Hello,

We make servo motors for robot builders, who fit them new and sell them as spares through their service dealers. We need a 200 V AC servo motor with a pinion, a holding brake and a resolver, for one main axis of an industrial robot. We plan 3,000 a year.

It must give 9.5 N m up to 3,000 rpm at 12 A, 30 N m for seconds within 45 A, and reach 4,000 rpm. The robot's drive can weaken the field. Cogging should stay below 0.1 N m. Without power the motor must hold 14 N m; the 24 V brake output gives 1 A. Bearings should last 20,000 hours at rated torque and 3,000 rpm.

The gearbox is fixed. Its pad is 155 mm square with corners turned to 186, with four M10 threads on a 165 circle and a 136 H7 bore. Dealers supply an O-ring of 2.5 cord for this joint. The bore stays 136 wide to 56 mm deep, then 115 to 75 mm. The pinion has 12 teeth, normal module 1.25, pressure angle 25°, left-hand helix 20°, shift 0.2, a 19 mm tip and 22 mm face, and ends 95 mm ahead of the pad. It runs in oil at up to 80 °C.

Behind the pad the motor and its cable entries may take 215 mm, inside the pad's outline. The cables run on from there, and the arm opens behind for service. One fitter lifts the motor, so 12 kg at most. Protection is IP54; the plugs lie inside the robot. The harness takes a keyed plug with four power and four signal ways, and a nine-way D-sub for the resolver. A dealer must be able to change the power lead without opening the oil side.

We turn, mill, grind, press, wind and assemble. Suppliers nearby do forging, sheet metal, casting of all kinds, plastics and rubber moulding, stamping, extrusion, gear hobbing, heat treatment, circuit boards and plating. Nobody among them grinds gear teeth.

Regards

The designer's answer:

## What the pinion does to the motor

The pitch diameter is 12 × 1.25 / cos 20° = 15.96 mm. At 30 N m the teeth therefore carry 30 / 0.00798 = 3.8 kN round the circle, 1.9 kN outward and 1.4 kN along the shaft. The thrust reverses with the torque. Across the shaft this makes 4.2 kN, at the middle of the teeth, 84 mm ahead of the pad.

Other cases are 9.5 N m at 3,000 rpm for life and heat (9.5 × 314 = 3.0 kW), 4,000 rpm for the magnets, and a held joint with no power.

## Where the length goes

The gearbox offers 75 mm of depth and the rear only 215 mm, so the flange sits part-way along the body. Barrel and nose reach into the gearbox.

| Choice | Taken | Alternative | Why it loses |
|---|---|---|---|
| Flange | set back, nose 68 mm ahead | at the front of the body | rear length 191 + 68 = 259 mm; the pinion overhangs its bearing by 109.5 mm instead of 41.5, and bearing life falls to about 12,000 h |
| Winding | 12 coils, one on each tooth | distributed winding | heads of about 25 mm instead of 10 take the rear to at least 206 mm, and their longer end turns add heat without torque |
| Pinion | separate, pressed in | cut on the shaft | a 50 mm hob needs a 15 mm neck before the 24 mm shaft; the lever grows from 11 to 26 mm and bending to about 490 MPa |
| Brake | spring-applied | permanent-magnet | its release current must stay within a window while supply and coil temperature vary |

## Torque from a 72 mm rotor

The rotor is 72 mm across its magnets and 65 mm long. Rated torque asks for a shear of 9.5 / (2π × 0.036² × 0.065) = 18 kPa at its surface, and the peak for 57 kPa.

Ten magnets, 4 mm thick, face twelve teeth. Their band leaves an air gap of (74 − 72.6) / 2 = 0.7 mm. At 4,000 rpm each 34 g magnet pulls outward with about 200 N, which puts some 17 MPa into the 0.3 mm glass band. The magnets are 19.6 mm wide, so that the pulls of their two edges on the slots cancel.

Each tooth carries 40 turns of 1.0 mm wire. With two parallel paths, 12 A becomes 6 A in a wire, or 7.6 A/mm². In 0.61 kg of hot copper that makes about 100 W. I estimate 0.8 N m/A, so 12 A gives 9.6 N m. Back voltage at 4,000 rpm is then near 210 V when cold, and the drive has to weaken the field there.

## Keeping the pinion on and straight

The teeth run on through the shank, cut down to 16.04 mm, so the root has no step where bending is greatest. With the thrust's offset, the peak gives 52 N m there. On the 13.3 mm root circle alone that is 220 MPa.

The shank presses into a 16 mm bore with 0.04 mm of interference. Taking the thin 24 mm shaft end everywhere, 146 MPa on about half the circumference holds some 120 N m at a friction of 0.12, four times the peak. A 4 mm cross pin under the front bearing backs it up.

The front bearing is a 6306 and takes thrust both ways. At rated torque its radial load is 1.33 × (153 + 41.5) / 153 = 1.7 kN; with thrust, 1.8 kN. When that points forward, the wave spring adds 130 N: 2.0 kN by the factors for normal clearance, 1.7 kN by those for C3. Life is (29.6 / 2.0)³ million turns, 18,000 h at 3,000 rpm, or else 29,000 h. Three M5 screws draw the front cover over a 0.3 mm gap onto its outer ring. At 2.5 N m they clamp with about 7.5 kN, against 1.4 kN of thrust. The rear 6204 floats by 1.5 mm against a wave spring.

## Holding without power

Six springs of 162 N press the armature on a disc lined from 56 to 79 mm. Two faces at a mean radius of 34 mm give 2 × 0.24 × 972 × 0.034 = 15.9 N m with poor friction, and 20 N m at 0.3. The coil draws 21 / 24 = 0.88 A. Three ground spacers set the 0.15 mm air gap and take the armature's torque.

## Keeping the oil out

A 60° V groove, 3.2 mm deep, lets the 2.5 mm cord stand 0.55 mm proud. It lies inside the bolt holes. The shaft seal is FKM; its lip sees 5.9 m/s at 4,000 rpm, so it runs on a hardened, plunge-ground sleeve. O-rings close the front cover and rear shield. The rear cover's gasket is squeezed from 1.5 to 1.2 mm while its lugs seat on metal.

## Materials and processes at 3,000 a year

| Pieces | Material | Process | What it asks of the shape |
|---|---|---|---|
| Housing | A356 | gravity die cast, machined | 2° draft, stock on fits |
| Front cover, rear shield, rear cover | A380 | die cast, machined | draft, cored pockets |
| Shaft | 42CrMo4 | turned, ground | steps falling toward both ends |
| Pinion | 16MnCr5 | hobbed, case-hardened, tumbled | teeth cut from end to end |
| Seal sleeve | 100Cr6 | turned, hardened, ground | plain track |
| Stator and rotor sheets | M400-50A | stamped | one outline, 130 of each |
| End insulators, board cover | PPS-GF40 | moulded | draft, even walls |
| Slot wedges | PPS-GF40 | sawn profile | constant T section |
| Slot liners | PET film between aramid papers, class F | laser cut, folded | straight folds |
| Balance rings | 6061-T6 | turned | plain ring |
| Brake body | S235 | turned, milled | pockets open to one face |
| Armature, counter plate | C45 | laser cut, ground | flat plates |
| Brake hub | C45 | turned, broached, hobbed | neck below the tooth roots |
| Brake spacers | C45 | turned, ends ground | plain sleeve |
| Brake springs | spring steel | coiled | room in 8.5 mm pockets |
| Connection board | FR4 | etched, drilled | flat ring |
| Rear cover's gasket | NBR | die cut | flat ring |

Bearings, seals, resolver, magnets, brake coil, friction disc, connectors and glands are bought.

## Leads

A ring board joins the coils. Three phase leads of 2.5 mm² and two thermistor leads pass a notch in the brake, and two brake leads pass a hole in it. All go through a window in the shield to a socket under the rear cover. The power cable plugs in there, and its earth core is screwed to the shield. Resolver signals leave through their own gland, apart from the phases, to a nine-way D-sub. The power cable ends in a keyed plug with four power and four signal ways.

## Assembly and service

1. Weld, insulate, wind and impregnate the stator. Heat the housing to 200 °C and drop it in.
2. When cold, finish flange face, pilot, cover recess and bearing seat in one chucking. The 0.2 mm shrink fit swells the barrel, and the pilot's h7 band is only 0.04 mm.
3. Open the brake with 24 V, slide it onto the rotor's hub, then press on the rear bearing and fit the shield.
4. Draw the rotor in from the rear on a guide mandrel that runs in the front bearing. Close the front.
5. Fit and phase the resolver, then socket, cable and rear cover.

Four M4 screws open the wiring space, so the power lead can be changed with the motor on its gearbox. The inner plug is 21 mm wide and doesn't pass the M16 hole, so the new lead's contacts are clicked into it after threading.

## Check against the brief

| Target | Verdict |
|---|---|
| 9.5 N m to 3,000 rpm at 12 A | to be tested; 9.6 N m estimated, less the drag of seal and iron; drag, and heat beside 80 °C oil, have to be worked out |
| 30 N m within 45 A | to be tested, teeth included; bending at the pinion's root is 220 MPa without notches; its fatigue and the teeth's must be calculated |
| 4,000 rpm | to be tested, with field weakening |
| Cogging below 0.1 N m | to be tested; 0.04 N m estimated |
| Hold 14 N m | to be tested; 15.9 N m at a friction of 0.24, and 14 N m needs 0.21 |
| Brake within 1 A | met, 0.88 A at 24 V; release with a hot coil to be tested |
| Bearings 20,000 h | not shown: 18,000 to 29,000 h at the front, by its running clearance, which has to be worked out; if that is small, it needs a softer wave spring; grease life in the warm housing to be tested |
| Gearbox fit | met: barrel 132 in 136 and 51 of 56 mm deep, nose about 105 in 115 and 68 of 75 mm deep, pinion end at 95 mm |
| 215 mm behind the pad | met, 191 mm over the glands |
| Within the pad's outline | met, about 76 mm from the axis at the bosses; the pad's sides lie at 77.5 |
| 12 kg | met by estimate, about 10 kg; to be weighed |
| Oil at 80 °C, IP54 | to be tested |
| Power lead change | met: only the rear cover comes off |
| 3,000 a year | processes chosen for it; not costed |

Weak spots that stay open:

- The slot liners have only 10 K of margin: the winding may reach 145 °C before the thermistors trip, and their class F laminate is rated for 155 °C. At 45 A the copper warms by 6 K a second, faster than the beads follow, so class H liners are needed; the model still names plain PET.
- The shrink fit can put up to 0.23 / 120 × 70,000 = 134 MPa into the barrel. The casting's proof strength must be agreed with the foundry.
- Tooth flanks are tumbled, not ground, so noise and contact need a running test.
- Tightening the front cover beyond 2.5 N m bends it over its gap. That torque has to go on the assembly drawing.
- The resolver's cable is wired to it, so changing that lead means rephasing. The buyer must say whether dealers need a plug there.

design.py (build123d, millimetres) builds the pieces and their assembly, and ends with product, the parts list, where each made piece names the folder of its shop programs. Its other words: bodies: what moves as one, the first standing still; joins: how the copies of a body hold; joints: a tree, each at 0 in the pose drawn; after: joints that move first; flexible: thin and springy; stops: copies that meet at the end of a range; springs: their two ends; cables: drawn only; order: each copy with the way it comes from, and how far; show: about six seconds of the product at work; stands: false if it is held, hung or bolted down; mounted: what a wall, door or bench holds; part_of: the larger machine; in_place: wound, tied or threaded where it sits; yearly: how many are made in a year; spec: the ratings, loads, sizes and flows of such a product; drives: what moves each axis; tolerances: datums, sizes and fits that matter, by piece. Part 1 of 2:

FILE: design.py
"""AC servo motor with pinion for an industrial robot: 200 V, 12 A, 9.5 N m up to 3000 rpm, top speed 4000 rpm, with holding brake and resolver.

Pieces are drawn with the shaft along Z and the pinion toward +Z. Names that end in _Z are places along the shaft, from the flange's face.
"""
from math import acos, atan, cos, degrees, hypot, pi, radians, sin, sqrt, tan

from build123d import *


RATED_TORQUE, PEAK_TORQUE = 9.5, 30  # N m, at 12 A and within 45 A

# Flange, pilot, barrel and nose
FLANGE_W, FLANGE_D, FLANGE_T = 155, 186, 12
MOUNT_CIRCLE, MOUNT_HOLE, MOUNT_SEAT_D, MOUNT_SEAT_Z = 165, 11.5, 22, 1 - FLANGE_T  # for M10 cap screws on ISO 7089 washers
PILOT_D, PILOT_Z = 136, 4  # the stator's shrink fit swells the barrel, so the pilot is turned to size last, with the stator in
GROOVE_D, GROOVE_DEPTH, GROOVE_ANGLE = 144, 3.2, 60  # depth +-0.05 from the turned face, flanks Ra 1.6
BARREL_D, SHOULDER_Z = 132, 51
NOSE_D, NOSE_Z, NOSE_CHAMFER = 104, 68, 1.2
RECESS_D, RECESS_Z = 95, 58.2
DRAFT = 2
AXIS_HEIGHT = FLANGE_W / 2
CORNERS = (45, 135, 225, 315)

# Inside and rear of the housing
REAR_D, JOINT_Z, SPIGOT_D = 130, -68, 121
STATOR_SEAT_D, CHAMBER_D, CHAMBER_Z = 120, 116, 44.5
FRONT_HUB_D, FRONT_HUB_Z, SHOULDER_HOLE_D = 82, 30, 63
JOINT_CIRCLE, JOINT_BOSS_R, JOINT_ANGLES = 133, 5.5, (30, 150, 210, 330)  # the bosses stand clear of the mounting screws
DOWEL_D, DOWEL_L, DOWEL_ANGLE, DOWEL_DEPTH, DOWEL_CLEAR_D = 4, 10, 270, 6, 4.3
RING_CORD, RING_GROOVE_W, RING_GROOVE_DEPTH = 2, 2.7, 1.5
COVER_RING_D, SPIGOT_RING_D = 68, 117
DOWEL_SEAT_D = DOWEL_D - 0.02  # reamed

# Front cover
COVER_D, COVER_T, COVER_SPIGOT_L = 94, 9, 6.5
COVER_GAP = 0.3  # the cover stands clear of the recess's floor, so that its screws clamp the front bearing's outer ring
COVER_Z = RECESS_Z + COVER_GAP  # as they draw it over this gap, its screws are tightened in turn to 2.5 N m and no more
COVER_GROOVE = (-5, -5 + RING_GROOVE_W)  # on the spigot
COVER_CIRCLE, COVER_ANGLES = 82, (90, 210, 330)
COUNTERBORE_D, COUNTERBORE_DEPTH = 9.5, 5.5
RIBS, RIB_W = 12, 3
POCKET_IN_R, POCKET_OUT_R, POCKET_DEPTH, POCKET_DRAFT = 24.3, 43.5, 4, 5
SCREW_BOSS_R, EJECTOR_PAD_R, OUTER_PAD_AT, INNER_PAD_AT = 7.8, 3.5, 31, 24.3
DIE_STOCK = 0.5  # on the machined faces of die castings
SEAL_D, SEAL_W, SEAL_SEAT_DEPTH, SEAL_SHOULDER_D = 42, 7, 8, 36

# Threads: clearance hole, core hole, depth of thread, depth of core hole
M3, M4, M5 = (3.4, 2.5, 8.2, 9.4), (4.5, 3.3, 8.6, 10), (5.5, 4.2, 10, 11.4)
JOINT_M5, SPACER_M5 = (*M5[:2], 12, 14), (*M5[:2], 11, 13)
DOWEL_HOLE = (DOWEL_CLEAR_D, DOWEL_D - 0.2, DOWEL_DEPTH + 0.5, DOWEL_DEPTH + 1.5)  # reamed

# Bearings (bore, outside, width). At rated torque the teeth put 1.75 kN on the front one, a 6306, which then lasts over 20000 h at 3000 rpm
FRONT_BEARING, REAR_BEARING = (30, 72, 19), (20, 47, 14)
BEARING_PRESS = 0.01  # the middle of k5
FRONT_SEAT_D = FRONT_BEARING[1] - 0.015  # the middle of M6
FRONT_CLIP_Z = COVER_Z - COVER_SPIGOT_L + 0.5
FRONT_BEARING_Z = COVER_Z - COVER_SPIGOT_L - FRONT_BEARING[2]
GLUE_GROOVE, GLUE_GROOVE_DEPTH = (39, 42), 0.5  # filled with retaining compound, which keeps the outer ring from creeping in the warm housing
SHIM_T, SHIM_D = 0.5, 42  # DIN 988, picked at assembly so that the inner ring has no end play
FRONT_CLIP, HUB_CLIP = (28.6, 1.6, 1.5, 3.5), (23.9, 1.3, 1.2, 3)  # DIN 471 for 30 and 25: the groove's diameter and width, the ring's thickness and width

# Pinion, left-handed
TEETH, MODULE, HELIX, SHIFT, PRESSURE_ANGLE, BACKLASH = 12, 1.25, -20, 0.2, 25, 0.05
PINION_W, PINION_CHAMFER = 22, 0.8
PINION_TIP_D = TEETH * MODULE / cos(radians(HELIX)) + 2 * MODULE * (1 + SHIFT)
CENTRE_D, CENTRE_MOUTH_D, CENTRE_DEPTH = 2.5, 5.3, 5.5  # DIN 332 A2.5
DRIVER_MARKS, DRIVER_CIRCLE, DRIVER_MARK = 6, 7.6, (1.1, 0.3, 0.1)  # notches of the face driver that turns it between centres
SHANK_D, SHANK_L, SHANK_PRESS, SHANK_FILLET, SHANK_CHAMFER = 16, 34, 0.04, 0.4, 0.8
SHANK_BORE_DEPTH, SHANK_REAM = SHANK_L + 1, 0.5
CROSS_PIN_L, CROSS_PIN_Z = 28, 48.5

# Stator: twelve slots
SHEET_T, SHEETS, CORE_Z = 0.5, 130, 20
CORE_L = SHEETS * SHEET_T
CORE_BACK_Z = CORE_Z - CORE_L
STATOR_BORE_D, SHRINK = 74, 0.2  # dropped into the housing at 200 C; at its loosest the fit still grips at 150 C
SLOTS, TOOTH_W, SLOT_TOP, SLOT_BOTTOM, SLOT_MOUTH_W, SLOT_CORNER_R = 12, 10.5, 39, 53.5, 3, 1
SLOT_PITCH = 360 / SLOTS
TOOTH_ANGLES = [SLOT_PITCH / 2 + k * SLOT_PITCH for k in range(SLOTS)]
PIN_CIRCLE, PIN_HOLE_D, PIN_ANGLES = 112, 2.5, (45, 135, 225, 315)  # larger holes narrow the yoke, and the rotor cogs on them
WELD_NOTCH_R, WELD_ANGLES = 1.5, TOOTH_ANGLES[::2]
INSULATOR_D, INSULATOR_BORE_D, INSULATOR_T = 115, 74.6, 3
INNER_WALL_T, INNER_WALL_H, OUTER_WALL_D, OUTER_WALL_T, INSULATOR_H = 1.8, 7.5, 109, 2.4, 11
PEG_CIRCLE, PEG_D, PEG_ANGLES, PEG_HOLE_D = OUTER_WALL_D + OUTER_WALL_T, 2, (30, 150), 2.2  # they take the board and its cover one way only
LINER_T, LINER_LIP = 0.3, 2
LINER_L = CORE_L + 2 * INSULATOR_T
WEDGE_W, WEDGE_T, WEDGE_WEB_T = 6.4, 0.8, 1
# 40 turns fill 52 % of the room beside the winding needle's lane. They give 0.8 N m/A with warm magnets, and 210 V at 4000 rpm with cold ones; above 3000 rpm the drive weakens the field
TURNS, WIRE_D, COIL_IN, COIL_OUT, NEEDLE_LANE = 40, 1.0, 39.8, 51.5, 3
COIL_START_AT, COIL_END_AT, WIRE_PROUD = 48.5, 42.5, 0.8  # where its two ends stand on the tooth, and how far behind the board
WIRE_END_D = 1.9  # each end is doubled back, twisted and tinned into a stiff, pointed pin
BOARD_D, BOARD_BORE_D, BOARD_T, COIL_PAD_HOLE, LEAD_PAD_HOLE = 116, 78, 1.6, 2.1, 2.9
BOARD_Z = CORE_BACK_Z - INSULATOR_H - BOARD_T
BOARD_COVER_T, BOARD_COVER_ROOM, BOARD_COVER_SKIRT, BOARD_COVER_PLAY, BOARD_COVER_LEDGE = 1.5, 1.2, 3, 0.2, 0.6
PEG_L = BOARD_T + BOARD_COVER_ROOM + BOARD_COVER_T
LEAD_AT, LEAD_PITCH, LEAD_D = 45.2, 6, 2.6
PTC_D, PTC_L, PTC_ANGLES = 2.5, 8, (255, 285, 345)  # on one coil each of U, V and W
PTC_AT, PTC_HOLE_AT, PTC_HOLE_D = (COIL_START_AT + COIL_END_AT) / 2, 49.6, 2.4

# Rotor: ten poles
POLES, MAGNET_W, MAGNET_SEAT, MAGNET_D = 10, 19.6, 32, 72
ROTOR_SHEET_D, ROTOR_SEAT_D, KNURL_PRESS = 68.4, 28, 0.06
LIGHTENING_CIRCLE, LIGHTENING_D = 45, 9
BAND_T, BALANCE_D, BALANCE_T = 0.3, 70, 3

# Brake
BRAKE_D, BRAKE_PLAY, BRAKE_BORE_D, BRAKE_L, BRAKE_BACK_Z = 102, 0.06, 36, 22, JOINT_Z - 34
BRAKE_COIL_IN_D, BRAKE_COIL_OUT_D, BRAKE_COIL_DEPTH = 57.5, 78, 16
AIR_GAP, ARMATURE_T, DISC_T, PLATE_T, PLATE_BORE_D = 0.15, 5.8, 6, 3.8, 54
DISC_D, LINING_IN_D, LINING_T, DISC_LEAD_IN = 79, 56, 0.5, 0.6
SPACER_CIRCLE, SPACER_ANGLES, SPACER_D, SPACER_BORE_D, SPACER_PLAY = 89, (90, 210, 330), 8, 5.3, 0.2
SPACER_SEAT_D, SPACER_SEAT_DEPTH, SPACER_CHAMFER = 8.1, 1.5, 0.4
SPACER_L = SPACER_SEAT_DEPTH + AIR_GAP + ARMATURE_T + DISC_T  # within their tolerances these leave a gap of 0.09 to 0.21
SPRINGS, SPRING_CIRCLE, SPRING_D, SPRING_WIRE, SPRING_COILS = 6, 90, 8, 1.5, 7
SPRING_POCKET_D, SPRING_POCKET_DEPTH = 8.5, 17
SPRING_L, SPRING_FREE = SPRING_POCKET_DEPTH + AIR_GAP, 23.2  # 970 N in all: 20 N m at a friction of 0.3, 16 at 0.24
BRAKE_CIRCLE, BRAKE_ANGLES = 87, (30, 150, 225, 315)  # uneven, so that it goes in one way only
NOTCH_AT, NOTCH_W, NOTCH_R = 43, 23, 5.5
BRAKE_LEAD_AT, BRAKE_LEAD_HOLE_D = 34.5, 5
HUB_TEETH, HUB_MODULE, HUB_L, HUB_TEETH_L, HUB_NECK_D, HUB_Z = 28, 1.5, 20, 9, 37, JOINT_Z - 5
HUB_END_PLAY = 0.2  # between shoulder and circlip, so that the clip enters its groove behind the longest hub
KEY_W, KEY_H, KEY_L, KEY_DEPTH, KEYWAY_DEPTH = 8, 7, 18, 4, 3.3  # DIN 6885 A
BRAKE_FACE_Z = BRAKE_BACK_Z + BRAKE_L
ARMATURE_Z = BRAKE_FACE_Z + AIR_GAP
DISC_Z = ARMATURE_Z + ARMATURE_T
PLATE_Z = DISC_Z + DISC_T

# Floating bearing and resolver (size 21)
WAVE_SPRING_H, BEARING_FLOAT, SPRING_SHOULDER_D = 3, 1.5, 39
CREEP_RING_D, CREEP_GROOVE_DEPTH = 46, 1.6  # an O-ring in the seat keeps the outer ring from creeping, and lets it float
REAR_BEARING_Z = BRAKE_BACK_Z - BEARING_FLOAT - REAR_BEARING[2]
RESOLVER_D, RESOLVER_BODY_D, RESOLVER_L, RESOLVER_FLANGE_T, RESOLVER_Z = 52.4, 48.5, 26, 4, JOINT_Z - 55
RESOLVER_ROTOR_D, RESOLVER_BORE_D, RESOLVER_ROTOR_L, RESOLVER_ROTOR_Z = 30, 12.7, 24, RESOLVER_Z - 1
CLAMP_CIRCLE, CLAMP_ANGLES, CLAMP_T, CLAMP_HEEL = 59, (90, 210, 330), 3, 1
NUT_Z = RESOLVER_ROTOR_Z - RESOLVER_ROTOR_L

# Shaft and seal sleeve
SHAFT_END_D, SHAFT_END_Z = 24, 73
SLEEVE_D, SLEEVE_L, SLEEVE_Z, SLEEVE_PRESS = 28, 10.5, 58.5, 0.02  # its seat is ground with the pinion pressed in, which leaves the sleeve 150 MPa of hoop stress
COLLAR_D, COLLAR_Z, HUB_SEAT_D = 38, CORE_Z + BALANCE_T, 25
TAIL_THREAD_D, TAIL_PITCH, TAIL_Z = 12, 1, NUT_Z - 7.5

# Rear shield, from its joint face
SHIELD_WALL, SHIELD_FLANGE_T, SPIGOT_L, SPIGOT_BORE_D, SPIGOT_PLAY = 4, 6, 7, 113, 0.03
SPIGOT_GROOVE = ((SPIGOT_L - RING_GROOVE_W) / 2, (SPIGOT_L + RING_GROOVE_W) / 2)
SHIELD_ROOM_D, BRAKE_PILOT_L = 105, 3
SHIELD_FLOOR = BRAKE_BACK_Z - JOINT_Z
SHIELD_BACK = SHIELD_FLOOR - SHIELD_WALL
SHIELD_RIM = SHIELD_BACK - 10
SPRING_SEAT, RESOLVER_SEAT = REAR_BEARING_Z - WAVE_SPRING_H - JOINT_Z, RESOLVER_Z - JOINT_Z
CREEP_GROOVE = (SPRING_SEAT + 8, SPRING_SEAT + 8 + RING_GROOVE_W)
SHIELD_HUB_D, SHIELD_HUB = 58, RESOLVER_SEAT - RESOLVER_FLANGE_T + CLAMP_HEEL
CLAMP_BOSS_W, CLAMP_BOSS_OUT = 7, 34
FLUTE_AT, FLUTE_R = 51.5, 4.5
WINDOW_AT, WINDOW_W, WINDOW_H = 39.5, 15, 15
EARTH_AT, EARTH_BOSS_D, LUG_T, WASHER_T = 40.5, 8.5, 0.8, 0.5

# Socket and plug in the wiring space
SOCKET_AT, SOCKET_W, SOCKET_H, SOCKET_L, SOCKET_EAR_T, SOCKET_SCREWS_W, SOCKET_BOSS_D = 37, 24, 13, 14, 3, 33, 7
SOCKET_SCREWS = [(side * SOCKET_SCREWS_W / 2, -SOCKET_AT) for side in (-1, 1)]
MOTOR_PLUG_W, MOTOR_PLUG_H, MOTOR_PLUG_L, MOTOR_PLUG_IN = 21, 10, 20, 9
PHASE_WAYS, BRAKE_WAYS, PTC_WAYS = [(k * 6.5, 0) for k in (-1, 0, 1)], [(-3.2, 3.2), (3.2, 3.2)], [(-3.2, -3.2), (3.2, -3.2)]

# Rear cover
CAP_D, CAP_BORE_D, CAP_L, CAP_WALL, CAP_TAPER, CAP_FLANGE_T = 105, 98, 45, 3, 10, 5
CAP_CIRCLE, CAP_LUG_R = 112, 4.8
GASKET_T, GASKET_SET_T, GASKET_SEAT_D = 1.5, 1.2, 105.4
CAP_Z = JOINT_Z + SHIELD_RIM
GLAND_BOSS_H, GLAND_PITCH = 5, 1.5
POWER_GLAND, SIGNAL_GLAND = (16, 22, 30, 270), (12, 18, 24, 180)  # thread, boss, radius, angle
GLAND_Z = CAP_Z - CAP_L - GLAND_BOSS_H

# Lead ends, in the product's frame
SIGNAL_PLUG_AT, SIGNAL_PLUG_TILT, SIGNAL_PLUG_DIP = (18.4, 188, 137.5), 20, 14
LEAD_SLEEVE_AT, LEAD_SLEEVE_TILT, LEAD_SLEEVE_L, SIGNAL_CABLE_D = (33.5, 188, 135.5), 33, 11, 5
POWER_PLUG_W, POWER_PLUG_H, POWER_PLUG_L, POWER_CABLE_D = 29, 23, 36, 9
POWER_PLUG_AT = (-55, 275, POWER_PLUG_H / 2)


def slope(angle):
    return tan(radians(angle))


def polar(radius, angle):
    return radius * cos(radians(angle)), radius * sin(radians(angle))


def on_circle(diameter, angles, z=0):
    return [(*polar(diameter / 2, angle), z) for angle in angles]


def outline(points, plane=Plane.XY):
    """A polygon. A third number rounds that corner or, if negative, chamfers it."""
    with BuildSketch() as sketch:
        with BuildLine():
            Polyline([point[:2] for point in points], close=True)
        make_face()
        for x, y, size in (point for point in points if len(point) == 3 and point[2]):
            corner = sketch.vertices().sort_by_distance((x, y, 0))[0]
            fillet(corner, size) if size > 0 else chamfer(corner, -size)
    return plane * sketch.sketch


def section(points):
    """Half a section through the axis, from points (radius, z)."""
    return outline(points, Plane.XZ)


def tapped_hole(diameter, thread):
    """A blind tapped hole that goes down from z = 0, with its core hole and the drill's point."""
    _, core, tapped, drilled = thread
    with BuildPart() as hole:
        revolve(section([(0, 0), (diameter / 2, 0), (diameter / 2, -tapped), (core / 2, -tapped), (core / 2, -drilled), (0, -drilled - core / 2 * slope(31))]), Axis.Z)
    return hole.part


def centre_hole():
    """DIN 332 A, going down from z = 0."""
    cone = (CENTRE_MOUTH_D - CENTRE_D) / 2 / slope(30)
    with BuildPart() as hole:
        revolve(section([(0, 0), (CENTRE_MOUTH_D / 2, 0), (CENTRE_D / 2, -cone), (CENTRE_D / 2, -CENTRE_DEPTH), (0, -CENTRE_DEPTH - CENTRE_D / 2 * slope(31))]), Axis.Z)
    return hole.part


def lugged(diameter, lugs, blend=3):
    """A circle with lugs (circle, angle, radius) that are blended into it."""
    with BuildSketch() as sketch:
        with Locations(Rot(0, 0, lugs[0][1])):
            Circle(diameter / 2)
        for circle, angle, radius in lugs:
            with Locations(Location(polar(circle / 2, angle), angle + 180)):
                Circle(radius)
        fillet(sketch.vertices(), blend)
    return sketch.sketch


def drafted(sketch, level, low, high, angle):
    """A prism from low to high that has the sketch's size at level. It narrows upward by angle, or downward if that is negative."""
    with BuildPart() as prism:
        extrude(Plane.XY.offset(low) * sketch, amount=high - low, dir=(0, 0, 1))
        draft(prism.faces().filter_by(lambda face: abs(face.normal_at().Z) < 0.5), Plane.XY.offset(level), angle)
    return prism.part


def gear_outline(teeth, module, pressure_angle=20, helix=0, shift=0, backlash=BACKLASH, depth=(1, 1.25)):
    """Involute teeth in the transverse plane, the first on +X."""
    pitch_r = teeth * module / cos(radians(helix)) / 2
    pressure = atan(slope(pressure_angle) / cos(radians(helix)))
    base_r, tip_r, root_r = pitch_r * cos(pressure), pitch_r + module * (depth[0] + shift), pitch_r - module * (depth[1] - shift)
    half = (pi / 2 + 2 * shift * slope(pressure_angle)) / teeth - backlash / 2 / pitch_r + tan(pressure) - pressure

    def flank(radius):
        roll = acos(min(base_r / radius, 1))
        return degrees(half - tan(roll) + roll)

    fillet_r = 0.3 * module
    start_r = root_r + fillet_r
    radii = [start_r + (tip_r - start_r) * k / 5 for k in range(6)]
    foot = min(flank(start_r) + degrees(0.8 * fillet_r / root_r), 170 / teeth)
    with BuildSketch() as sketch:
        with BuildLine():
            for k in range(teeth):
                mid = 360 * k / teeth
                for side in (-1, 1):
                    Spline(polar(root_r, mid + side * foot), *[polar(r, mid + side * flank(r)) for r in radii])
                ThreePointArc(polar(tip_r, mid - flank(tip_r)), polar(tip_r, mid), polar(tip_r, mid + flank(tip_r)))
                ThreePointArc(polar(root_r, mid + foot), polar(root_r, mid + 180 / teeth), polar(root_r, mid + 360 / teeth - foot))
        make_face()
    return sketch.sketch


# ---------------------------------------------------------------- housing and covers

JOINT_LUGS = [(JOINT_CIRCLE, angle, JOINT_BOSS_R) for angle in (*JOINT_ANGLES, DOWEL_ANGLE)]
CAP_LUGS = [(CAP_CIRCLE, angle, CAP_LUG_R) for angle in CORNERS]


def barrel_r(z):
    return BARREL_D / 2 - z * slope(DRAFT)


def nose_r(z):
    return NOSE_D / 2 + (NOSE_Z - z) * slope(DRAFT)


V_GROOVE = [(GROOVE_D / 2 + GROOVE_DEPTH * slope(GROOVE_ANGLE / 2), 0), (GROOVE_D / 2, -GROOVE_DEPTH), (GROOVE_D / 2 - GROOVE_DEPTH * slope(GROOVE_ANGLE / 2), 0)]
SHOULDER = [(barrel_r(SHOULDER_Z), SHOULDER_Z, 4), (nose_r(SHOULDER_Z), SHOULDER_Z, 3)]
CHAMBER = [(FRONT_HUB_D / 2, FRONT_HUB_Z, 2), (FRONT_HUB_D / 2 + 0.8, CHAMBER_Z, 3), (CHAMBER_D / 2 - 0.8, CHAMBER_Z, 3)]


def ring_groove(inner_r, outer_r, flanks):
    return section([(inner_r, flanks[0]), (outer_r, flanks[0]), (outer_r, flanks[1]), (inner_r, flanks[1])])


def rear_barrel(stock=0):
    """The barrel behind the flange with its five bosses, solid."""
    return drafted(lugged(REAR_D, JOINT_LUGS), JOINT_Z, JOINT_Z - stock, 1 - FLANGE_T, -DRAFT)


def flange_root(body):
    """The edges where the rear barrel meets the flange."""
    return [e for e in body.edges().filter_by_position(Axis.Z, -FLANGE_T - 0.01, -FLANGE_T + 0.01) if hypot((e @ 0.5).X, (e @ 0.5).Y) < FLANGE_W / 2 - 2]


def make_housing():
    bearing_r = FRONT_SEAT_D / 2
    with BuildPart() as housing:
        # Flange, and the barrel behind it
        with BuildSketch():
            Rectangle(FLANGE_W, FLANGE_W)
        extrude(amount=-FLANGE_T, taper=DRAFT)
        Cylinder(FLANGE_D / 2, 4 * FLANGE_T, mode=Mode.INTERSECT)
        add(rear_barrel())
        fillet(flange_root(housing.part), 2)
        # Pilot, barrel and nose
        revolve(section([(0, 0), (PILOT_D / 2, 0), (PILOT_D / 2, PILOT_Z, -0.5), (barrel_r(PILOT_Z), PILOT_Z, 1), *SHOULDER, (NOSE_D / 2, NOSE_Z, -NOSE_CHAMFER), (0, NOSE_Z)]), Axis.Z)
        revolve(section(V_GROOVE), Axis.Z, mode=Mode.SUBTRACT)
        # Cover recess, bearing seat, winding chamber, stator seat and the rear shield's register
        revolve(section([(0, NOSE_Z), (RECESS_D / 2 + 0.5, NOSE_Z), (RECESS_D / 2, NOSE_Z - 0.5), (RECESS_D / 2, RECESS_Z, 0.4), (bearing_r + 0.6, RECESS_Z), (bearing_r, RECESS_Z - 1.2),
                         (bearing_r, FRONT_BEARING_Z, 0.4), (SHOULDER_HOLE_D / 2, FRONT_BEARING_Z), (SHOULDER_HOLE_D / 2, FRONT_HUB_Z), *CHAMBER,
                         (CHAMBER_D / 2, CORE_Z), (STATOR_SEAT_D / 2, CORE_Z), (STATOR_SEAT_D / 2, CORE_BACK_Z - 1), (SPIGOT_D / 2, CORE_BACK_Z - 3),
                         (SPIGOT_D / 2, JOINT_Z + 1.5), (SPIGOT_D / 2 + 0.6, JOINT_Z), (0, JOINT_Z)]), Axis.Z, mode=Mode.SUBTRACT)
        revolve(ring_groove(bearing_r - 1, bearing_r + GLUE_GROOVE_DEPTH, GLUE_GROOVE), Axis.Z, mode=Mode.SUBTRACT)
        # Mounting holes, spot-faced from behind
        with Locations(*on_circle(MOUNT_CIRCLE, CORNERS)):
            Cylinder(MOUNT_HOLE / 2, 3 * FLANGE_T, mode=Mode.SUBTRACT)
        with Locations(*on_circle(MOUNT_CIRCLE, CORNERS, MOUNT_SEAT_Z)):
            Cylinder(MOUNT_SEAT_D / 2, FLANGE_T, align=(Align.CENTER, Align.CENTER, Align.MAX), mode=Mode.SUBTRACT)
        # Threads for both ends, and the dowel's hole
        with Locations(*on_circle(COVER_CIRCLE, COVER_ANGLES, RECESS_Z)):
            add(tapped_hole(5, M5), mode=Mode.SUBTRACT)
        with Locations(*on_circle(JOINT_CIRCLE, JOINT_ANGLES, JOINT_Z)):
            add(tapped_hole(5, JOINT_M5), rotation=(180, 0, 0), mode=Mode.SUBTRACT)
        with Locations(*on_circle(JOINT_CIRCLE, [DOWEL_ANGLE], JOINT_Z)):
            add(tapped_hole(DOWEL_SEAT_D, DOWEL_HOLE), rotation=(180, 0, 0), mode=Mode.SUBTRACT)
    return housing.part


def cover_pockets():
    """The twelve pockets between the ribs, from the face as cast."""
    grow = DIE_STOCK * slope(POCKET_DRAFT)
    with BuildPart() as pockets:
        with BuildSketch(Plane.XY.offset(COVER_T + DIE_STOCK)) as plan:
            Circle(POCKET_OUT_R + grow)
            Circle(POCKET_IN_R - grow, mode=Mode.SUBTRACT)
            with PolarLocations(POCKET_OUT_R / 2, RIBS):
                Rectangle(POCKET_OUT_R + 2, RIB_W - 2 * grow, mode=Mode.SUBTRACT)
            with PolarLocations(COVER_CIRCLE / 2, 3, COVER_ANGLES[0]):
                Circle(SCREW_BOSS_R, mode=Mode.SUBTRACT)
            with PolarLocations(OUTER_PAD_AT, 3, COVER_ANGLES[0]):
                Circle(EJECTOR_PAD_R, mode=Mode.SUBTRACT)
            with PolarLocations(INNER_PAD_AT, 3, COVER_ANGLES[0] + 60):
                Circle(EJECTOR_PAD_R, mode=Mode.SUBTRACT)
            offset(amount=-2.4)
            offset(amount=2.4)
        extrude(amount=-POCKET_DEPTH - DIE_STOCK, taper=POCKET_DRAFT)
        fillet(pockets.edges().group_by(Axis.Z)[0], 1.5)
    return pockets.part


def make_front_cover():
    """Carries the shaft seal; its spigot clamps the front bearing's outer ring. z = 0 is its rear face."""
    spigot_r, seal_floor = (FRONT_SEAT_D - SPIGOT_PLAY) / 2, COVER_T - SEAL_SEAT_DEPTH
    with BuildPart() as cover:
        revolve(section([(SEAL_D / 2, COVER_T, -0.5), (COVER_D / 2, COVER_T, -0.2), (COVER_D / 2, 0, -0.6), (spigot_r, 0, 0.4), (spigot_r, -COVER_SPIGOT_L, -0.5),
                         (SHOULDER_HOLE_D / 2, -COVER_SPIGOT_L), (SHOULDER_HOLE_D / 2, -0.5, 0.4), (SEAL_SHOULDER_D / 2, -0.5), (SEAL_SHOULDER_D / 2, seal_floor), (SEAL_D / 2, seal_floor, 0.4)]), Axis.Z)
        revolve(ring_groove(FRONT_BEARING[1] / 2 - RING_GROOVE_DEPTH, spigot_r + 1, COVER_GROOVE), Axis.Z, mode=Mode.SUBTRACT)
        add(cover_pockets(), mode=Mode.SUBTRACT)
        with Locations(*on_circle(COVER_CIRCLE, COVER_ANGLES, COVER_T)):
            CounterBoreHole(M5[0] / 2, COUNTERBORE_D / 2, COUNTERBORE_DEPTH)
    return cover.part


def shield_room_r(z):
    """The brake's room narrows from the spigot to the brake's pilot."""
    return SHIELD_ROOM_D / 2 + (SPIGOT_BORE_D - SHIELD_ROOM_D) / 2 * (z - SHIELD_FLOOR) / (SPIGOT_L - SHIELD_FLOOR)


def shield_outside(stock=0):
    """The rear shield as a solid, from its flange backward; stock lies on the joint face, the rim and the hub's end."""
    with BuildPart() as body:
        add(drafted(lugged(REAR_D, JOINT_LUGS), 0, -SHIELD_FLANGE_T, stock, -DRAFT))
        wall = [(shield_room_r(z) + SHIELD_WALL, z) for z in (-SHIELD_FLANGE_T, SHIELD_BACK)]
        revolve(section([(0, -1), (wall[0][0] + 3, -1), (wall[0][0] + 3, -SHIELD_FLANGE_T), (*wall[0], 1.5), (*wall[1], 2.5), (0, SHIELD_BACK)]), Axis.Z)
        # Rim of the wiring space; its four lugs run down the side as ribs
        add(drafted(lugged(CAP_D, CAP_LUGS), SHIELD_RIM, SHIELD_RIM - stock, -1, -1))
        # The wiring space, round the bearing hub, the clamps' bosses, the earth boss and the socket's bosses
        with BuildPart(mode=Mode.PRIVATE) as space:
            with BuildSketch(mode=Mode.PRIVATE) as plan:
                Circle(CAP_BORE_D / 2)
                with Locations((EARTH_AT, 0)):
                    Circle(EARTH_BOSS_D / 2, mode=Mode.SUBTRACT)
                with Locations(*SOCKET_SCREWS):
                    Circle(SOCKET_BOSS_D / 2, mode=Mode.SUBTRACT)
            add(drafted(plan.sketch, SHIELD_RIM, SHIELD_RIM - stock, SHIELD_BACK, 3))
            fillet(space.edges().group_by(Axis.Z)[-1], 0.8)
        add(space.part, mode=Mode.SUBTRACT)
        with BuildSketch(mode=Mode.PRIVATE) as plan:
            with Locations(Rot(0, 0, CLAMP_ANGLES[0])):
                Circle(SHIELD_HUB_D / 2)
            with PolarLocations(CLAMP_BOSS_OUT / 2, 3, CLAMP_ANGLES[0]):
                Rectangle(CLAMP_BOSS_OUT, CLAMP_BOSS_W)
            fillet(plan.vertices(), 2)
        add(drafted(plan.sketch, SHIELD_HUB, SHIELD_HUB - stock, SHIELD_BACK + 1, -1.5))
        fillet(body.edges(Select.NEW), 0.8)
    return body.part


def shield_window():
    """The leads' way through the shield's back."""
    with BuildPart() as window:
        with BuildSketch(Plane.XY.offset(SHIELD_BACK - 1)):
            with Locations((0, -WINDOW_AT)):
                RectangleRounded(WINDOW_W, WINDOW_H, 3)
        extrude(amount=SHIELD_WALL + 2, taper=-3)
    return window.part


def shield_flutes():
    """Core the four ribs out from the brake's room."""
    with BuildPart() as flutes:
        with BuildSketch(mode=Mode.PRIVATE) as plan:
            with PolarLocations(FLUTE_AT, 4, CORNERS[0]):
                Circle(FLUTE_R)
        for face in plan.faces():
            add(drafted(face, SHIELD_FLOOR, SHIELD_FLOOR, SPIGOT_L + 1, -0.6))
    return flutes.part


def make_rear_shield():
    """Holds brake, rear bearing and resolver. z = 0 lies on the housing"""
    spigot_r, groove_r, pilot = (SPIGOT_D - SPIGOT_PLAY) / 2, SPIGOT_D / 2 - RING_GROOVE_DEPTH, SHIELD_FLOOR + BRAKE_PILOT_L
    groove = SPIGOT_GROOVE
    with BuildPart() as shield:
        add(shield_outside())
        revolve(section([(0, 0), (spigot_r, 0), (spigot_r, groove[0]), (groove_r, groove[0]), (groove_r, groove[1]), (spigot_r, groove[1]), (spigot_r, SPIGOT_L, -0.6), (0, SPIGOT_L)]), Axis.Z)
        # Brake room and pilot, bearing seat, resolver seat
        revolve(section([(0, SPIGOT_L), (SPIGOT_BORE_D / 2, SPIGOT_L), (shield_room_r(pilot), pilot, 0.8), (BRAKE_D / 2, pilot, -0.5), (BRAKE_D / 2, SHIELD_FLOOR, 0.4),
                         (REAR_BEARING[1] / 2, SHIELD_FLOOR, -0.5), (REAR_BEARING[1] / 2, SPRING_SEAT), (SPRING_SHOULDER_D / 2, SPRING_SEAT), (SPRING_SHOULDER_D / 2, RESOLVER_SEAT),
                         (RESOLVER_D / 2, RESOLVER_SEAT, 0.4), (RESOLVER_D / 2, SHIELD_HUB + 0.4), (RESOLVER_D / 2 + 0.4, SHIELD_HUB), (0, SHIELD_HUB)]), Axis.Z, mode=Mode.SUBTRACT)
        revolve(ring_groove(REAR_BEARING[1] / 2 - 1, REAR_BEARING[1] / 2 + CREEP_GROOVE_DEPTH, CREEP_GROOVE), Axis.Z, mode=Mode.SUBTRACT)
        add([shield_window(), shield_flutes()], mode=Mode.SUBTRACT)
        with Locations(*on_circle(JOINT_CIRCLE, JOINT_ANGLES, -SHIELD_FLANGE_T / 2), *on_circle(BRAKE_CIRCLE, BRAKE_ANGLES, SHIELD_FLOOR - SHIELD_WALL / 2)):
            Cylinder(M5[0] / 2, SHIELD_FLANGE_T, mode=Mode.SUBTRACT)
        with Locations(*on_circle(JOINT_CIRCLE, [DOWEL_ANGLE], -SHIELD_FLANGE_T / 2)):
            Cylinder(DOWEL_CLEAR_D / 2, SHIELD_FLANGE_T, mode=Mode.SUBTRACT)
        with Locations(*on_circle(CAP_CIRCLE, CORNERS, SHIELD_RIM), (EARTH_AT, 0, SHIELD_RIM)):
            add(tapped_hole(4, M4), rotation=(180, 0, 0), mode=Mode.SUBTRACT)
        with Locations(*on_circle(CLAMP_CIRCLE, CLAMP_ANGLES, SHIELD_HUB), *[(x, y, SHIELD_RIM) for x, y in SOCKET_SCREWS]):
            add(tapped_hole(3, M3), rotation=(180, 0, 0), mode=Mode.SUBTRACT)
    return shield.part


def cap_blank(stock=0):
    """The rear cover without its holes; stock lies on the lugs' face."""
    mouth_r, back_r = CAP_BORE_D / 2, CAP_BORE_D / 2 - CAP_L * slope(CAP_TAPER)
    with BuildPart() as cap:
        add(drafted(lugged(CAP_D, CAP_LUGS), 0, -CAP_FLANGE_T, stock, -DRAFT))
        revolve(section([(0, -1), (mouth_r + CAP_WALL - slope(CAP_TAPER), -1), (back_r + CAP_WALL, -CAP_L, 3), (0, -CAP_L)]), Axis.Z)
        for _, boss, radius, angle in (POWER_GLAND, SIGNAL_GLAND):
            with BuildSketch(Plane.XY.offset(-CAP_L - GLAND_BOSS_H)):
                with Locations(polar(radius, angle)):
                    Circle(boss / 2)
            extrude(amount=GLAND_BOSS_H + 1, taper=-3)
            fillet(cap.edges(Select.NEW), 0.6)
        revolve(section([(0, stock), (mouth_r + stock * slope(CAP_TAPER), stock), (back_r + CAP_WALL * slope(CAP_TAPER), CAP_WALL - CAP_L, 1.5), (0, CAP_WALL - CAP_L)]), Axis.Z, mode=Mode.SUBTRACT)
    return cap.part


def make_rear_cover():
    """Closes the wiring space. Its four lugs seat on the shield at z = 0, so that the gasket between them is squeezed by a fifth"""
    with BuildPart() as cap:
        add(cap_blank())
        Cylinder(GASKET_SEAT_D / 2, 2 * GASKET_SET_T, mode=Mode.SUBTRACT)
        with Locations(*on_circle(CAP_CIRCLE, CORNERS, -CAP_FLANGE_T / 2)):
            Cylinder(M4[0] / 2, CAP_FLANGE_T, mode=Mode.SUBTRACT)
        for thread, _, radius, angle in (POWER_GLAND, SIGNAL_GLAND):
            with Locations((*polar(radius, angle), -CAP_L - GLAND_BOSS_H)):
                Cylinder(thread / 2, GLAND_BOSS_H + CAP_WALL, align=(Align.CENTER, Align.CENTER, Align.MIN), mode=Mode.SUBTRACT)
    return cap.part


def make_cover_gasket():
    return tube(CAP_D, CAP_BORE_D, GASKET_T)


# ---------------------------------------------------------------- shaft, pinion and rotor

KEY_Z = HUB_Z + HUB_L / 2
# Grooves (diameter, rear flank, width): each circlip bears on its groove's far flank and on the part that it holds
CLIP_GROOVES = [(FRONT_CLIP[0], FRONT_CLIP_Z + FRONT_CLIP[2] - FRONT_CLIP[1], FRONT_CLIP[1]), (HUB_CLIP[0], HUB_Z - HUB_CLIP[2], HUB_CLIP[1])]
TAIL_RELIEF = (TAIL_THREAD_D - 1.6, NUT_Z, 2)
# Steps from the tail forward: diameter, the place where it ends, and its lead-in chamfer
SHAFT_STEPS = [
    (TAIL_THREAD_D, NUT_Z + TAIL_RELIEF[2], 0.7),
    (RESOLVER_BORE_D - 0.02, RESOLVER_ROTOR_Z, 0),
    (REAR_BEARING[0] + BEARING_PRESS, REAR_BEARING_Z + REAR_BEARING[2], 0.5),
    (HUB_SEAT_D - 0.02, HUB_Z + HUB_L + HUB_END_PLAY, 0.5),
    (ROTOR_SEAT_D + KNURL_PRESS, COLLAR_Z, 0.5),
    (COLLAR_D, FRONT_BEARING_Z, 0.2),
    (FRONT_BEARING[0] + BEARING_PRESS, SLEEVE_Z, 0.8),
    (SHAFT_END_D + SLEEVE_PRESS, SHAFT_END_Z, 0.3),
]


def make_shaft():
    """The seat of the rotor's sheets is knurled. z = 0 lies in the flange's face."""
    points, start = [(0, TAIL_Z)], TAIL_Z
    for diameter, end, lead_in in SHAFT_STEPS:
        points += [(diameter / 2, start, -lead_in * (end <= FRONT_BEARING_Z)), (diameter / 2, end, -lead_in * (end >= FRONT_BEARING_Z))]
        start = end
    drill_r = (SHANK_D - SHANK_REAM) / 2
    with BuildPart() as shaft:
        revolve(section([*points, (0, SHAFT_END_Z)]), Axis.Z)
        for diameter, z, width in (*CLIP_GROOVES, TAIL_RELIEF):
            revolve(section([(diameter / 2, z), (COLLAR_D, z), (COLLAR_D, z + width), (diameter / 2, z + width)]), Axis.Z, mode=Mode.SUBTRACT)
        # Bore and cross hole for the pinion's shank, and the tail's centre hole
        floor = SHAFT_END_Z - SHANK_BORE_DEPTH
        revolve(section([(0, SHAFT_END_Z), (SHANK_D / 2 + 0.5, SHAFT_END_Z), (SHANK_D / 2, SHAFT_END_Z - 0.5), (SHANK_D / 2, floor), (drill_r, floor),
                         (drill_r, floor - 1), (0, floor - 1 - drill_r * slope(31))]), Axis.Z, mode=Mode.SUBTRACT)
        with Locations((0, 0, CROSS_PIN_Z)):
            Cylinder(DOWEL_SEAT_D / 2, COLLAR_D, rotation=(0, 90, 0), mode=Mode.SUBTRACT)
        with Locations((0, 0, TAIL_Z)):
            add(centre_hole(), rotation=(180, 0, 0), mode=Mode.SUBTRACT)
        # Keyway for the brake hub
        with BuildSketch(Plane.YZ.offset(HUB_SEAT_D / 2 - KEY_DEPTH)):
            with Locations((0, KEY_Z)):
                SlotOverall(KEY_L, KEY_W, rotation=90)
        extrude(amount=KEY_H, mode=Mode.SUBTRACT)
    return shaft.part


TWIST = degrees(2 * sin(radians(HELIX)) / (TEETH * MODULE))  # degrees a mm
PINION_TURN = 180 / TEETH - TWIST * (SHANK_L + PINION_W)  # on the shaft
PINION_PIN_Z = CROSS_PIN_Z - SHAFT_END_Z


def make_pinion():
    """z = 0 lies on the shaft's end."""
    shank_r, outside_r, length = (SHANK_D + SHANK_PRESS) / 2, PINION_TIP_D / 2 + 1, SHANK_L + PINION_W
    with BuildPart() as pinion:
        teeth = Pos(0, 0, -SHANK_L) * gear_outline(TEETH, MODULE, PRESSURE_ANGLE, HELIX, SHIFT)
        add(Solid.extrude_linear_with_rotation(teeth.face(), (0, 0, -SHANK_L), (0, 0, length), TWIST * length))
        revolve(section([(outside_r - PINION_CHAMFER - 2, PINION_W + 1), (outside_r, PINION_W + 1), (outside_r, PINION_W - PINION_CHAMFER - 1)]), Axis.Z, mode=Mode.SUBTRACT)
        revolve(section([(shank_r - SHANK_CHAMFER - 1, -SHANK_L - 1), (shank_r, SHANK_CHAMFER - SHANK_L), (shank_r, 0, SHANK_FILLET), (outside_r, 0), (outside_r, -SHANK_L - 1)]), Axis.Z, mode=Mode.SUBTRACT)
        with Locations((0, 0, PINION_W)):
            add(centre_hole(), mode=Mode.SUBTRACT)
            with PolarLocations(DRIVER_CIRCLE / 2, DRIVER_MARKS, -PINION_TURN):
                Box(*DRIVER_MARK, align=(Align.CENTER, Align.CENTER, Align.MAX), mode=Mode.SUBTRACT)
        with Locations((0, 0, -SHANK_L)):
            add(centre_hole(), rotation=(180, 0, 0), mode=Mode.SUBTRACT)
        with Locations(Location((0, 0, PINION_PIN_Z), -PINION_TURN)):
            Cylinder(DOWEL_SEAT_D / 2, 2 * outside_r, rotation=(0, 90, 0), mode=Mode.SUBTRACT)
    return pinion.part


def make_seal_sleeve():
    """The hardened track of the shaft seal."""
    with BuildPart() as sleeve:
        revolve(section([(SHAFT_END_D / 2, 0, -0.5), (SLEEVE_D / 2, 0), (SLEEVE_D / 2, SLEEVE_L - 1.5), (SLEEVE_D / 2 - 0.6, SLEEVE_L), (SHAFT_END_D / 2, SLEEVE_L)]), Axis.Z)
    return sleeve.part


def rotor_sheet_corners():
    """The rotor sheet's outline: a flat for each magnet, between ribs that place it."""
    half, rim = MAGNET_W / 2 + 0.1, ROTOR_SHEET_D / 2
    top = sqrt(rim**2 - half**2)
    return [(*polar(hypot(u, v), degrees(atan(v / u)) + 360 * k / POLES), 0.25) for k in range(POLES) for u, v in ((top, -half), (MAGNET_SEAT, -half), (MAGNET_SEAT, half), (top, half))]


def make_rotor_lamination():
    with BuildPart() as sheet:
        with BuildSketch():
            add(outline(rotor_sheet_corners()))
            Circle(ROTOR_SEAT_D / 2, mode=Mode.SUBTRACT)
            with PolarLocations(LIGHTENING_CIRCLE / 2, POLES // 2):
                Circle(LIGHTENING_D / 2, mode=Mode.SUBTRACT)
        extrude(amount=SHEET_T)
    return sheet.part


def make_magnet():
    """Drawn on the rotor's +X flat."""
    with BuildPart() as magnet:
        with BuildSketch() as plan:
            Circle(MAGNET_D / 2)
            with Locations((MAGNET_SEAT, 0)):
                Rectangle(MAGNET_D, MAGNET_W, align=(Align.MIN, Align.CENTER), mode=Mode.INTERSECT)
            chamfer(plan.vertices().group_by(Axis.X)[0], 0.3)
        extrude(amount=CORE_L)
    return magnet.part


def tube(outside, bore, length):
    with BuildPart() as piece:
        with BuildSketch():
            Circle(outside / 2)
            Circle(bore / 2, mode=Mode.SUBTRACT)
        extrude(amount=length)
    return piece.part


def make_magnet_band():
    return tube(MAGNET_D + 2 * BAND_T, MAGNET_D, CORE_L)


def make_balance_ring():
    """Ends the stack and the magnets; the rotor is balanced by drilling into it."""
    # The balancing holes differ from rotor to rotor, and are left out
    with BuildPart() as ring:
        revolve(section([(ROTOR_SEAT_D / 2, 0, -0.5), (BALANCE_D / 2, 0, -0.3), (BALANCE_D / 2, BALANCE_T, -0.3), (ROTOR_SEAT_D / 2, BALANCE_T, -0.5)]), Axis.Z)
    return ring.part


# ---------------------------------------------------------------- stator


def slot_half_width(radius, inset=0):
    return radius * slope(SLOT_PITCH / 2) - (TOOTH_W / 2 + inset) / cos(radians(SLOT_PITCH / 2))


def slot_corners():
    """One slot on +X, between parallel teeth, with its mouth running on into the bore."""
    side = [(STATOR_BORE_D / 2 - 1, SLOT_MOUTH_W / 2), (SLOT_TOP, SLOT_MOUTH_W / 2, 0.3), (SLOT_TOP, slot_half_width(SLOT_TOP), SLOT_CORNER_R), (SLOT_BOTTOM, slot_half_width(SLOT_BOTTOM), SLOT_CORNER_R)]
    return [(x, -y, *r) for x, y, *r in side] + side[::-1]


def make_stator_lamination():
    with BuildPart() as sheet:
        with BuildSketch():
            Circle((STATOR_SEAT_D + SHRINK) / 2)
            Circle(STATOR_BORE_D / 2, mode=Mode.SUBTRACT)
            with PolarLocations(0, SLOTS):
                add(outline(slot_corners()), mode=Mode.SUBTRACT)
            with Locations(*on_circle(PIN_CIRCLE, PIN_ANGLES)):
                Circle(PIN_HOLE_D / 2, mode=Mode.SUBTRACT)
            with Locations(*on_circle(STATOR_SEAT_D, WELD_ANGLES)):
                Circle(WELD_NOTCH_R, mode=Mode.SUBTRACT)
        extrude(amount=SHEET_T)
    return sheet.part


def make_end_insulator():
    """Covers one end of the teeth; its two walls keep the winding heads in. z = 0 lies on the stack."""
    lean = (INSULATOR_H - INSULATOR_T) * slope(1)
    inner, outer = INSULATOR_BORE_D / 2, OUTER_WALL_D / 2
    with BuildPart() as insulator:
        revolve(section([(inner, 0), (INSULATOR_D / 2, 0), (INSULATOR_D / 2 - INSULATOR_T * slope(1), INSULATOR_T),
                         (outer + OUTER_WALL_T, INSULATOR_T), (outer + OUTER_WALL_T - lean, INSULATOR_H), (outer + lean, INSULATOR_H), (outer, INSULATOR_T), (inner + INNER_WALL_T, INSULATOR_T),
                         (inner + INNER_WALL_T - lean, INNER_WALL_H), (inner + lean, INNER_WALL_H), (inner, INSULATOR_T)]), Axis.Z)
        with BuildSketch():
            with PolarLocations(0, SLOTS):
                add(outline(slot_corners()))
        extrude(amount=INSULATOR_T, mode=Mode.SUBTRACT)
        # The winding needle passes the inner wall at each slot
        with BuildSketch(Plane.XY.offset(INSULATOR_T)):
            with PolarLocations(inner + 1, SLOTS):
                Rectangle(4, SLOT_MOUTH_W)
        extrude(amount=INSULATOR_H, taper=-1.5, mode=Mode.SUBTRACT)
        # Pegs for the stack's pin holes
        with Locations(*on_circle(PIN_CIRCLE, PIN_ANGLES)):
            Cone(PIN_HOLE_D / 2 - 0.25, PIN_HOLE_D / 2 - 0.12, 2, align=(Align.CENTER, Align.CENTER, Align.MAX))
        # Pegs for the board; they stand above the coils' ends, and so find it first
        with Locations(*on_circle(PEG_CIRCLE, PEG_ANGLES, INSULATOR_H)):
            Cone(PEG_D / 2, PEG_D / 2 - 0.2, PEG_L, align=(Align.CENTER, Align.CENTER, Align.MIN))
    return insulator.part


def make_slot_liner():
    def wall(inset):
        side = [(SLOT_TOP + inset, LINER_LIP), (SLOT_TOP + inset, slot_half_width(SLOT_TOP + inset, inset), SLOT_CORNER_R - inset), (SLOT_BOTTOM - inset, slot_half_width(SLOT_BOTTOM - inset, inset), SLOT_CORNER_R - inset)]
        return [(x, -y, *r) for x, y, *r in side] + side[::-1]

    with BuildPart() as liner:
        extrude(outline(wall(0) + wall(LINER_T)[::-1]), amount=LINER_L, dir=(0, 0, 1))
    return liner.part


def wedge_corners():
    """A T in the slot on +X: its head lies on the liner's lips, its web stands in the needle's lane."""
    head, floor = SLOT_TOP + LINER_T, SLOT_BOTTOM - LINER_T
    side = [(head, WEDGE_W / 2), (head + WEDGE_T, WEDGE_W / 2), (head + WEDGE_T, WEDGE_WEB_T / 2), (floor, WEDGE_WEB_T / 2)]
    return [(x, -y) for x, y in side] + side[::-1]

def make_slot_wedge():
    """Shuts the slot's mouth after winding, and parts its two coils."""
    with BuildPart() as wedge:
        extrude(outline(wedge_corners()), amount=LINER_L, dir=(0, 0, 1))
    return wedge.part


def coil_build(radius):
    """How thick the winding lies beside the tooth."""
    return radius * slope(SLOT_PITCH / 2) - NEEDLE_LANE / 2 / cos(radians(SLOT_PITCH / 2)) - TOOTH_W / 2 - LINER_T


def make_stator_coil():
    """Wound round the tooth on +X; z = 0 is the middle of the stack. Its two ends go through the connection board."""
    width = TOOTH_W + 2 * LINER_T
    with BuildPart() as coil:
        for radius in (COIL_IN, COIL_OUT):
            with BuildSketch(Plane.YZ.offset(radius)):
                RectangleRounded(width + 2 * coil_build(radius), LINER_L + 2 * coil_build(radius), coil_build(radius))
        loft()
        Box(4 * COIL_OUT, width, LINER_L, mode=Mode.SUBTRACT)
        with BuildSketch(Plane.XY.offset(-LINER_L / 2 - 1)):
            with Locations((COIL_START_AT, 0), (COIL_END_AT, 0)):
                Circle(WIRE_END_D / 2)
        extrude(amount=-(INSULATOR_H - INSULATOR_T + BOARD_T + WIRE_PROUD - 1))
        chamfer(coil.edges().group_by(Axis.Z)[0], 0.7)
    return coil.part


LEAD_PADS = [(k * LEAD_PITCH, -LEAD_AT) for k in (-1, 0, 1)]  # U, V, W


def make_connection_board():
    """Joins the coils into three phases and a star point."""
    with BuildPart() as board:
        with BuildSketch():
            Circle(BOARD_D / 2)
            Circle(BOARD_BORE_D / 2, mode=Mode.SUBTRACT)
            with Locations(*on_circle(2 * COIL_START_AT, TOOTH_ANGLES), *on_circle(2 * COIL_END_AT, TOOTH_ANGLES)):
                Circle(COIL_PAD_HOLE / 2, mode=Mode.SUBTRACT)
            with Locations(*LEAD_PADS):
                Circle(LEAD_PAD_HOLE / 2, mode=Mode.SUBTRACT)
            with Locations((0, -PTC_HOLE_AT)):
                Circle(PTC_HOLE_D / 2, mode=Mode.SUBTRACT)
            with Locations(*on_circle(PEG_CIRCLE, PEG_ANGLES)):
                Circle(PEG_HOLE_D / 2, mode=Mode.SUBTRACT)
        extrude(amount=BOARD_T)
    return board.part


def make_board_cover():
    """Lies between the live board and the brake, and keeps the brake's dust off the board's back and rims. z = 0 lies on the board's back."""
    rim, bore, back, lean = BOARD_D / 2 + BOARD_COVER_PLAY, BOARD_BORE_D / 2 - BOARD_COVER_PLAY, -BOARD_COVER_ROOM - BOARD_COVER_T, 0.1
    outer_ledge, inner_ledge = BOARD_D / 2 - BOARD_COVER_LEDGE, BOARD_BORE_D / 2 + BOARD_COVER_LEDGE
    with BuildPart() as cover:
        revolve(section([(bore - BOARD_COVER_T, BOARD_COVER_SKIRT), (bore - BOARD_COVER_T + lean, back, 1.2), (rim + BOARD_COVER_T - lean, back, 1.2), (rim + BOARD_COVER_T, BOARD_COVER_SKIRT),
                         (rim + lean, BOARD_COVER_SKIRT), (rim, 0), (outer_ledge, 0), (outer_ledge - lean, -BOARD_COVER_ROOM, 0.3),
                         (inner_ledge + lean, -BOARD_COVER_ROOM, 0.3), (inner_ledge, 0), (bore, 0), (bore - lean, BOARD_COVER_SKIRT)]), Axis.Z)
        with BuildSketch(Plane.XY.offset(back)):
            with Locations(*LEAD_PADS):
                Circle(LEAD_D / 2 + 0.2)
            with Locations((0, -PTC_HOLE_AT)):
                Circle(PTC_HOLE_D / 2)
            with Locations(*on_circle(PEG_CIRCLE, PEG_ANGLES)):
                Circle(PEG_HOLE_D / 2)
        extrude(amount=BOARD_COVER_T, mode=Mode.SUBTRACT)
    return cover.part


def make_thermistor():
    with BuildPart() as bead:
        revolve(section([(0, -PTC_L / 2), (PTC_D / 2, -PTC_L / 2, 0.3), (PTC_D / 2, PTC_L / 2, 1.2), (0, PTC_L / 2)]), Axis.Z)
    return bead.part


# ---------------------------------------------------------------- brake


def brake_outline(bore):
    """The brake's parts share one rim, with a notch for the motor's leads."""
    with BuildSketch() as sketch:
        Circle((BRAKE_D - BRAKE_PLAY) / 2)
        Circle(bore / 2, mode=Mode.SUBTRACT)
        with Locations((0, -NOTCH_AT)):
            RectangleRounded(NOTCH_W, 20, NOTCH_R, align=(Align.CENTER, Align.MAX), mode=Mode.SUBTRACT)
    return sketch.sketch


SPRING_ANGLES = [360 * k / SPRINGS for k in range(SPRINGS)]


def make_brake_body():
    """The pot of the electromagnet. z = 0 is its pole face."""
    rim_r = (BRAKE_D - BRAKE_PLAY) / 2
    with BuildPart() as body:
        revolve(section([(BRAKE_BORE_D / 2, 0, -0.5), (rim_r, 0, -0.5), (rim_r, -BRAKE_L, -0.8), (BRAKE_BORE_D / 2, -BRAKE_L, -0.5)]), Axis.Z)
        with BuildSketch():
            with Locations((0, -NOTCH_AT)):
                RectangleRounded(NOTCH_W, 20, NOTCH_R, align=(Align.CENTER, Align.MAX))
            with Locations((0, -BRAKE_LEAD_AT)):
                Circle(BRAKE_LEAD_HOLE_D / 2)
        extrude(amount=-BRAKE_L, mode=Mode.SUBTRACT)
        with BuildSketch():
            Circle(BRAKE_COIL_OUT_D / 2)
            Circle(BRAKE_COIL_IN_D / 2, mode=Mode.SUBTRACT)
        extrude(amount=-BRAKE_COIL_DEPTH, mode=Mode.SUBTRACT)
        with Locations(*on_circle(SPRING_CIRCLE, SPRING_ANGLES)):
            Hole(SPRING_POCKET_D / 2, SPRING_POCKET_DEPTH)
        with Locations(*on_circle(SPACER_CIRCLE, SPACER_ANGLES)):
            add(tapped_hole(5, SPACER_M5), mode=Mode.SUBTRACT)
            Hole(SPACER_SEAT_D / 2, SPACER_SEAT_DEPTH)
        with Locations(*on_circle(BRAKE_CIRCLE, BRAKE_ANGLES, -BRAKE_L)):
            add(tapped_hole(5, M5), rotation=(180, 0, 0), mode=Mode.SUBTRACT)
    return body.part


def brake_plate(bore, hole, thickness):
    with BuildPart() as plate:
        with BuildSketch():
            add(brake_outline(bore))
            with Locations(*on_circle(SPACER_CIRCLE, SPACER_ANGLES)):
                Circle(hole / 2, mode=Mode.SUBTRACT)
        extrude(amount=thickness)
    return plate.part


def make_brake_armature():
    """Slides on the three spacers, which take its torque."""
    return brake_plate(BRAKE_BORE_D, SPACER_D + SPACER_PLAY, ARMATURE_T)


def make_brake_counter_plate():
    return brake_plate(PLATE_BORE_D, M5[0], PLATE_T)


def make_brake_spacer():
    """Stands in a seat of the brake body; its length sets the air gap."""
    with BuildPart() as spacer:
        revolve(section([(SPACER_BORE_D / 2, 0), (SPACER_D / 2, 0, -SPACER_CHAMFER), (SPACER_D / 2, SPACER_L, -SPACER_CHAMFER), (SPACER_BORE_D / 2, SPACER_L)]), Axis.Z)
    return spacer.part


def make_brake_spring():
    return tube(SPRING_D, SPRING_D - 2 * SPRING_WIRE, SPRING_L)


def make_brake_coil():
    return tube(BRAKE_COIL_OUT_D - 0.2, BRAKE_COIL_IN_D + 0.2, BRAKE_COIL_DEPTH - 0.5)


def make_brake_hub():
    with BuildPart() as hub:
        extrude(gear_outline(HUB_TEETH, HUB_MODULE), amount=HUB_TEETH_L, dir=(0, 0, 1))
        tip_r = HUB_MODULE * (HUB_TEETH + 2) / 2
        revolve(section([(tip_r - 2, -1), (tip_r + 1, -1), (tip_r + 1, 2)]), Axis.Z, mode=Mode.SUBTRACT)  # lead-in for the friction disc
        revolve(section([(0, HUB_TEETH_L), (HUB_NECK_D / 2, HUB_TEETH_L), (HUB_NECK_D / 2, HUB_L, -0.5), (0, HUB_L)]), Axis.Z)
        revolve(section([(0, 0), (HUB_SEAT_D / 2 + 0.3, 0), (HUB_SEAT_D / 2, 0.3), (HUB_SEAT_D / 2, HUB_L - 0.6), (HUB_SEAT_D / 2 + 0.6, HUB_L), (0, HUB_L)]), Axis.Z, mode=Mode.SUBTRACT)
        Box(HUB_SEAT_D / 2 + KEYWAY_DEPTH, KEY_W, HUB_L, align=(Align.MIN, Align.CENTER, Align.MIN), mode=Mode.SUBTRACT)
    return hub.part


def make_friction_disc():
    with BuildPart() as disc:
        revolve(section([(0, LINING_T), (LINING_IN_D / 2, LINING_T), (LINING_IN_D / 2, 0), (DISC_D / 2, 0), (DISC_D / 2, DISC_T), (LINING_IN_D / 2, DISC_T),
                         (LINING_IN_D / 2, DISC_T - LINING_T), (0, DISC_T - LINING_T)]), Axis.Z)
        extrude(gear_outline(HUB_TEETH, HUB_MODULE, backlash=-0.1, depth=(1.2, 0.95)), amount=DISC_T, dir=(0, 0, 1), mode=Mode.SUBTRACT)
        # Lead-in for the hub, on both sides
        tip_r, reach = HUB_MODULE * (HUB_TEETH / 2 - 0.95), LINING_T + DISC_LEAD_IN
        revolve(section([(tip_r + 2 * reach, 0), (tip_r - 2, reach + 1), (tip_r - 2, DISC_T - reach - 1), (tip_r + 2 * reach, DISC_T), (0, DISC_T), (0, 0)]), Axis.Z, mode=Mode.SUBTRACT)
    return disc.part


def make_key():
    """Lies in the shaft's keyway on +X."""
    with BuildPart() as key:
        with BuildSketch(Plane.YZ.offset(HUB_SEAT_D / 2 - KEY_DEPTH)):
            SlotOverall(KEY_L, KEY_W, rotation=90)
        extrude(amount=KEY_H)
    return key.part


# ---------------------------------------------------------------- bought parts


def race(size):
    return 0.32 * (size[1] - size[0]) / 2


def ball_row(size, play=0):
    bore, outside, width = size
    with BuildPart() as balls:
        with Locations((0, 0, width / 2)):
            Torus((bore + outside) / 4, 0.29 * (outside - bore) / 2 + play)
    return balls.part


def inner_ring(size):
    bore, _, width = size
    with BuildPart() as ring:
        revolve(section([(bore / 2, 0, -0.6), (bore / 2 + race(size), 0), (bore / 2 + race(size), width), (bore / 2, width, -0.6)]), Axis.Z)
        add(ball_row(size, 0.05), mode=Mode.SUBTRACT)
    return ring.part
